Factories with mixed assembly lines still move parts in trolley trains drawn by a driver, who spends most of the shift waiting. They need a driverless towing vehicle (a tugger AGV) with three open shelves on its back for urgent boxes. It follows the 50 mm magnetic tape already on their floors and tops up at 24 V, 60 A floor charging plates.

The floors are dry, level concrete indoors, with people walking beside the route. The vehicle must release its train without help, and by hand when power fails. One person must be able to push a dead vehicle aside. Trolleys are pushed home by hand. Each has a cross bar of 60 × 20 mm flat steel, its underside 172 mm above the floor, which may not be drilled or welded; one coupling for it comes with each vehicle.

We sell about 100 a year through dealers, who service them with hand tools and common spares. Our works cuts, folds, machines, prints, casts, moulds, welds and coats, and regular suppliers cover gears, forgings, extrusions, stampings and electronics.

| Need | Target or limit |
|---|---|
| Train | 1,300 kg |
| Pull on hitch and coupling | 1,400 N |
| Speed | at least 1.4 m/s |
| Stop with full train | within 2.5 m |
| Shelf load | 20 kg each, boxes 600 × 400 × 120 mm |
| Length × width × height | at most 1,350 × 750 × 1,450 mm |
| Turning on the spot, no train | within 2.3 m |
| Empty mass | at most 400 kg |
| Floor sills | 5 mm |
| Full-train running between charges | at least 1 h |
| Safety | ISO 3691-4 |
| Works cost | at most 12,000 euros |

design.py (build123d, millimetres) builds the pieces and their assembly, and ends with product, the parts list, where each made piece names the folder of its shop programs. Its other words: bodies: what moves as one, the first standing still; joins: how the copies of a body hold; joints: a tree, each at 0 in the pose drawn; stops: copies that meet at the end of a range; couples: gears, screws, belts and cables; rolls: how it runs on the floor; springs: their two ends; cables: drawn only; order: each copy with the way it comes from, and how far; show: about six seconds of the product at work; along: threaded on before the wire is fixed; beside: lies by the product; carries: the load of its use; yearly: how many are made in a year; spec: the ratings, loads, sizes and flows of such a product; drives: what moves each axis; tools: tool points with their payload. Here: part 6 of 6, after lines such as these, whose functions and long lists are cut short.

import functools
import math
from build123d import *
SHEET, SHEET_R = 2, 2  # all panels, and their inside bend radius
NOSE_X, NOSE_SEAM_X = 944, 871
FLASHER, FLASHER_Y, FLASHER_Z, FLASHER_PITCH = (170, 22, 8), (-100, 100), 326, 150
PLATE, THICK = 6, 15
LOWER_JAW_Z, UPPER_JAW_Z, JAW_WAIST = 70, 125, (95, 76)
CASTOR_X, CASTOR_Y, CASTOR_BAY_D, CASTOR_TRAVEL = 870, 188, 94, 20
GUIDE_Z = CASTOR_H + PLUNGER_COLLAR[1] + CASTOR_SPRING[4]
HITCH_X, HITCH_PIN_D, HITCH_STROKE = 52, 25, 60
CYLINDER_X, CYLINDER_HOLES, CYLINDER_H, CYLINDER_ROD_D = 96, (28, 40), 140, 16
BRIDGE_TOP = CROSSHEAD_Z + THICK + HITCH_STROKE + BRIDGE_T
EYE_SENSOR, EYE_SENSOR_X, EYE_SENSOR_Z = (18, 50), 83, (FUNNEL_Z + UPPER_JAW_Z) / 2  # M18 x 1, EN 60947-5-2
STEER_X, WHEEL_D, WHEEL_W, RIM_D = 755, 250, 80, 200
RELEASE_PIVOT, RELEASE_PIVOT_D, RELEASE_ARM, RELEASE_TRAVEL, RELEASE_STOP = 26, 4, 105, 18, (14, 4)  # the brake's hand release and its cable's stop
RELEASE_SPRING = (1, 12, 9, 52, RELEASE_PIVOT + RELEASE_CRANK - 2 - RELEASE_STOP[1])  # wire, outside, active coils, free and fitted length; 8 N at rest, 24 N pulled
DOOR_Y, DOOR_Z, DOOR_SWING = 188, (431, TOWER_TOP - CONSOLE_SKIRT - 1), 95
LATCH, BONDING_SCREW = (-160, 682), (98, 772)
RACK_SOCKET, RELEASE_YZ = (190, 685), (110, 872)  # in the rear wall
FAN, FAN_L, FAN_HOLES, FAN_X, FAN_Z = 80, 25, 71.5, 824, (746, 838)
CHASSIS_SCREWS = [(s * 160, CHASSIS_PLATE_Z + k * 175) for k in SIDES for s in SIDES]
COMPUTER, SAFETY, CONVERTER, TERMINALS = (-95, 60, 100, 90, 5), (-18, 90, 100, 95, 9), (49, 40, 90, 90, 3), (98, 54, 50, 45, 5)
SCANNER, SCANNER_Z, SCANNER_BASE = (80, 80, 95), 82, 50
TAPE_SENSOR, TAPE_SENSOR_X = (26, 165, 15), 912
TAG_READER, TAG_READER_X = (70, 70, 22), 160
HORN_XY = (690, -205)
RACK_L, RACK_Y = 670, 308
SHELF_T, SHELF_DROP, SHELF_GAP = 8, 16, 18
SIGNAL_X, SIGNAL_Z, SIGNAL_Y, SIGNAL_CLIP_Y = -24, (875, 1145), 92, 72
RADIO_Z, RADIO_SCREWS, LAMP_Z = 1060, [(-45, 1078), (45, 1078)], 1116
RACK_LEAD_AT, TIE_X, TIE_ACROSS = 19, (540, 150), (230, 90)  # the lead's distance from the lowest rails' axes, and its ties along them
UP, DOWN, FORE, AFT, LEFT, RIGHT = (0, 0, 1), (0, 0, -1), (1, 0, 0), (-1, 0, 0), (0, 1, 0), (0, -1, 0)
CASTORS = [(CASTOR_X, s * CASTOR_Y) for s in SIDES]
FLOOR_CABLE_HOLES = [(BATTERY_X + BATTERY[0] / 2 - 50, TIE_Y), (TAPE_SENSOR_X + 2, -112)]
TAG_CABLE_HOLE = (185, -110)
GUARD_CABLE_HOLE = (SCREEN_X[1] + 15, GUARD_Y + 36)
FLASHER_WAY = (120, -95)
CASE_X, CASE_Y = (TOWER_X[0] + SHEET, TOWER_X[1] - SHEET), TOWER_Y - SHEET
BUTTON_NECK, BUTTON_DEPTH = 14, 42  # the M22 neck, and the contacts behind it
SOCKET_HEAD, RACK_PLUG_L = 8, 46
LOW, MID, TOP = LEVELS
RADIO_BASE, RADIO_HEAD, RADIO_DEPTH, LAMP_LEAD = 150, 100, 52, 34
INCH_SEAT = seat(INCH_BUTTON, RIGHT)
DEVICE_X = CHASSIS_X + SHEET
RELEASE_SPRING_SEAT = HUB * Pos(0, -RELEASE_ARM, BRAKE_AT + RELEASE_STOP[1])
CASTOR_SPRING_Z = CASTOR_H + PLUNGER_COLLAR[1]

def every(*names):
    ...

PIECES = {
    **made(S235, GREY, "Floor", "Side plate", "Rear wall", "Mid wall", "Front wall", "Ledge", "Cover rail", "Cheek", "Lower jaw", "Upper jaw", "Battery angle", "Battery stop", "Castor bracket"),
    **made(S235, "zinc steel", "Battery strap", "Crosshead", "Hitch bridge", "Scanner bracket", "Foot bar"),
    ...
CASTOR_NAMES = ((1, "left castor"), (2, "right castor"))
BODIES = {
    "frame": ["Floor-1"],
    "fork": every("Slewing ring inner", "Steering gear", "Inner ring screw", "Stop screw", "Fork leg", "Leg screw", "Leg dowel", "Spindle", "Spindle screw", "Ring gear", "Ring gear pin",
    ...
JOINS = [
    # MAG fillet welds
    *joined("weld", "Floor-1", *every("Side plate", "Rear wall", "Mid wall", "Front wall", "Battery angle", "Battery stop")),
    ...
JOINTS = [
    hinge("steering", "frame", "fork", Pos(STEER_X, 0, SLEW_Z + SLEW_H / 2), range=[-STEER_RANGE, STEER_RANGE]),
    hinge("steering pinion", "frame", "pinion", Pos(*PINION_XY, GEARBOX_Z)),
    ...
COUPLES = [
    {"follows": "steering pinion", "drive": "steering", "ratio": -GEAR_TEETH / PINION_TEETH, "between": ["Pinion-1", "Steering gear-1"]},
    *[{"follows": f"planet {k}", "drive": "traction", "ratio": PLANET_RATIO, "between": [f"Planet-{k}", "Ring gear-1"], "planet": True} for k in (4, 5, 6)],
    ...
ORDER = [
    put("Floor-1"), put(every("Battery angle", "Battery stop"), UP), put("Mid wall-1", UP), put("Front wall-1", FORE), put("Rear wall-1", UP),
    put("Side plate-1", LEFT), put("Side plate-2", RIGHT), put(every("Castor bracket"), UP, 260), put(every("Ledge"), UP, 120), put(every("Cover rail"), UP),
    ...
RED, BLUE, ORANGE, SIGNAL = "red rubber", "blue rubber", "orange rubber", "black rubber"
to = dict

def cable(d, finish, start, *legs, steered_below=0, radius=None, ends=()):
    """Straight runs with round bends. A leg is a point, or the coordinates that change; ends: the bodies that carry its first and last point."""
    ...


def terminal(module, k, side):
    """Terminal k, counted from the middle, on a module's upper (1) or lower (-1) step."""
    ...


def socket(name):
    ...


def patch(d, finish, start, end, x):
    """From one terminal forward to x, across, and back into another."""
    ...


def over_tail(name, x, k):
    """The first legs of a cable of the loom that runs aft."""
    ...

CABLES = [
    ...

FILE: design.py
    # The door's bonding lead hangs in a loop that lets it swing fully open
    cable(3, "green rubber", (CASE_X[1] - 3, BONDING_SCREW[0], BONDING_SCREW[1] - 5), to(z=680), to(x=890, y=CHASSIS_SCREWS[0][0]), to(z=CHASSIS_SCREWS[0][1]), to(x=DEVICE_X + 2.7), ends=["door"]),
    *[cable(3, SIGNAL, socket(f"fan {k}"), to(x=846 + 4 * k), to(z=712), to(y=150), to(x=FAN_X, z=z), to(y=CASE_Y - SHEET - FAN_L)) for k, z in enumerate(FAN_Z, 1)],
    cable(6, SIGNAL, terminal(SAFETY, 0, -1), to(x=892), to(y=0, z=600), to(z=FLASHER_Z), to(x=GUARD_CABLE_HOLE[0] - 45), to(x=GUARD_CABLE_HOLE[0], y=GUARD_CABLE_HOLE[1]), to(z=SCANNER_Z + SCANNER_BASE)),
    *[cable(4, SIGNAL, socket(f"flasher {k}"), to(x=880), to(z=450), to(y=y, z=370), to(z=FLASHER_Z), to(x=NOSE_X)) for k, y in enumerate(FLASHER_Y, 1)],
    cable(5, SIGNAL, socket("tape sensor"), to(x=870), to(z=400), to(x=STEER_X + FLASHER_WAY[0] + 4, y=FLASHER_WAY[1] - 4, z=345), to(z=275), (*FLOOR_CABLE_HOLES[1], 215), to(z=27), to(y=-TAPE_SENSOR[1] / 2)),
    cable(4, SIGNAL, socket("horn"), to(x=866), to(z=338), to(x=HORN_XY[0]), to(y=HORN_XY[1] + 28)),
    cable(6, SIGNAL, *over_tail("hitch", 834, 2), to(x=185, y=-150), to(y=-60), to(x=CYLINDER_X + 38, y=-60, z=BRIDGE_TOP + 70), to(y=-19)),
    cable(5, SIGNAL, *over_tail("tag reader", 842, 0), to(x=TAG_CABLE_HOLE[0], y=-160), to(y=TAG_CABLE_HOLE[1], z=300), to(z=LOWER_JAW_Z - 11), to(y=-TAG_READER[1] / 2)),
    cable(4, SIGNAL, *over_tail("eye sensor", 858, 1), to(x=TAG_CABLE_HOLE[0], y=-155), to(y=TAG_CABLE_HOLE[1] + 5.5, z=300), to(z=EYE_SENSOR_Z), to(y=0), to(x=EYE_SENSOR_X + EYE_SENSOR[1])),
    cable(4, SIGNAL, socket("call unit"), to(x=842), to(y=RACK_SOCKET[0], z=RACK_SOCKET[1] - 3), to(x=CASE_X[0] + BUTTON_DEPTH)),
    patch(4, SIGNAL, terminal(SAFETY, -3, -1), Vector(CASE_X[0] + BUTTON_DEPTH, RACK_SOCKET[0], RACK_SOCKET[1] + 3), 862),
    cable(4, SIGNAL, (CASE_X[0] - SOCKET_HEAD - RACK_PLUG_L, *RACK_SOCKET), to(x=684), to(y=225), (725, 250, 625), (705, RACK_Y + RACK_LEAD_AT, LOW), to(x=-RACK_LEAD_AT), to(y=0), to(z=RADIO_Z)),
    cable(3, SIGNAL, (SIGNAL_X + 12, 0, LAMP_Z), to(x=SIGNAL_X + SHEET + LAMP_LEAD)),
    cable(3, SIGNAL, *((INCH_SEAT * Pos(0, 0, -depth)).position for depth in (12, LAMP_LEAD))),
]

product = {
    "name": "Tugger AGV with pipe rack",
    "yearly": 100,
    "pieces": PIECES,
    "bodies": BODIES,
    "joins": JOINS,
    "joints": JOINTS,

    # The actuator's end switches are set 1 mm inside these stops
    "stops": [{"joint": "hitch", "at": 0, "between": ["Crosshead-1", "Hitch bush-1"]}, {"joint": "hitch", "at": HITCH_STROKE, "between": ["Crosshead-1", "Hitch bridge-1"]},
              *[{"joint": "brake release", "at": at, "between": ["Release handle-1", "Release guide-1"]} for at in (0, RELEASE_TRAVEL)],
              *[{"joint": f"{name} lift", "at": at, "between": [f"{piece}-{k}", f"Castor guide-{k}"]} for k, name in CASTOR_NAMES for at, piece in ((0, "Plunger washer"), (CASTOR_TRAVEL, "Castor plunger"))],
              {"joint": "door", "at": 0, "between": ["Door-1", "Tower-1"]}, {"joint": "door", "at": DOOR_SWING, "between": ["Hinge arm-1", "Hinge block-1"]},
              *[{"joint": "latch", "at": at, "between": ["Latch wing-1", "Latch housing-1"]} for at in (0, 90)]],
    "springs": [*[{"copy": f"Castor spring-{k}", "from": [f"{name} plunger", [x, y, CASTOR_SPRING_Z]], "to": ["frame", [x, y, GUIDE_Z]]} for (k, name), (x, y) in zip(CASTOR_NAMES, CASTORS)],
                {"copy": "Release spring-1", "from": ["fork", list(RELEASE_SPRING_SEAT.position)], "to": ["release lever", list((RELEASE_SPRING_SEAT * Pos(0, 0, RELEASE_SPRING[4])).position)]}],
    "couples": COUPLES,
    "rolls": {"along": list(FORE), "driven_by": "traction",
              "wheels": [["traction", "Drive tyre-1"], ["left wheel", "Rear tyre-1"], ["right wheel", "Rear tyre-2"], *[[f"{name} wheel", f"Castor wheel-{k}"] for k, name in CASTOR_NAMES]]},
    "drives": [
        # 3.8 Nm x 25 x 0.92; twice that to start. The brake holds 6 Nm x 25.
        {"joint": "traction", "by": ["Stator-1", "Rotor-1"], "rated": 87, "peak": 175, "speed": 720, "brake": True},
        # 0.64 Nm x 25 x 7 x 0.85 is 95 Nm; the driver limits it to less
        {"joint": "steering", "by": ["Steering motor-1", "Steering shaft-1"], "rated": 80, "peak": 200, "speed": 90},
        {"joint": "hitch", "by": ["Hitch cylinder-1", "Hitch rod-1"], "rated": 200, "peak": 300, "speed": 35},
    ],
    "tools": [{"on": "Shelf-3", "at": [RACK_L / 2, 0, TOP - SHELF_DROP + SHELF_T], "payload_kg": 20}],
    "carries": [{"on": [shelf], "newtons": 200} for shelf in every("Shelf")],
    "beside": every("Drawbar", "Coupling stand", "Coupling rib", "Coupling fork"),
    "cables": CABLES,
    "order": ORDER,
    "show": [
        {"move": {"hitch": HITCH_STROKE}, "seconds": 0.8},
        {"move": {"hitch": 0}, "seconds": 0.8},
        {"move": {"traction": 120}, "seconds": 1},
        {"move": {"steering": 60}, "seconds": 0.8},
        {"move": {"steering": -60}, "seconds": 1.2},
        {"move": {"steering": 0}, "seconds": 0.7},
        {"move": {"traction": 420}, "seconds": 2},
    ],
    "spec": {
        "grams": 306000,
        "volts": 24,
        "loads": [{"on": "Hitch pin-1", "newtons": 1400, "way": list(AFT), "at": [HITCH_X, 0, (LOWER_JAW_Z + THICK + UPPER_JAW_Z) / 2]}],
    },
}
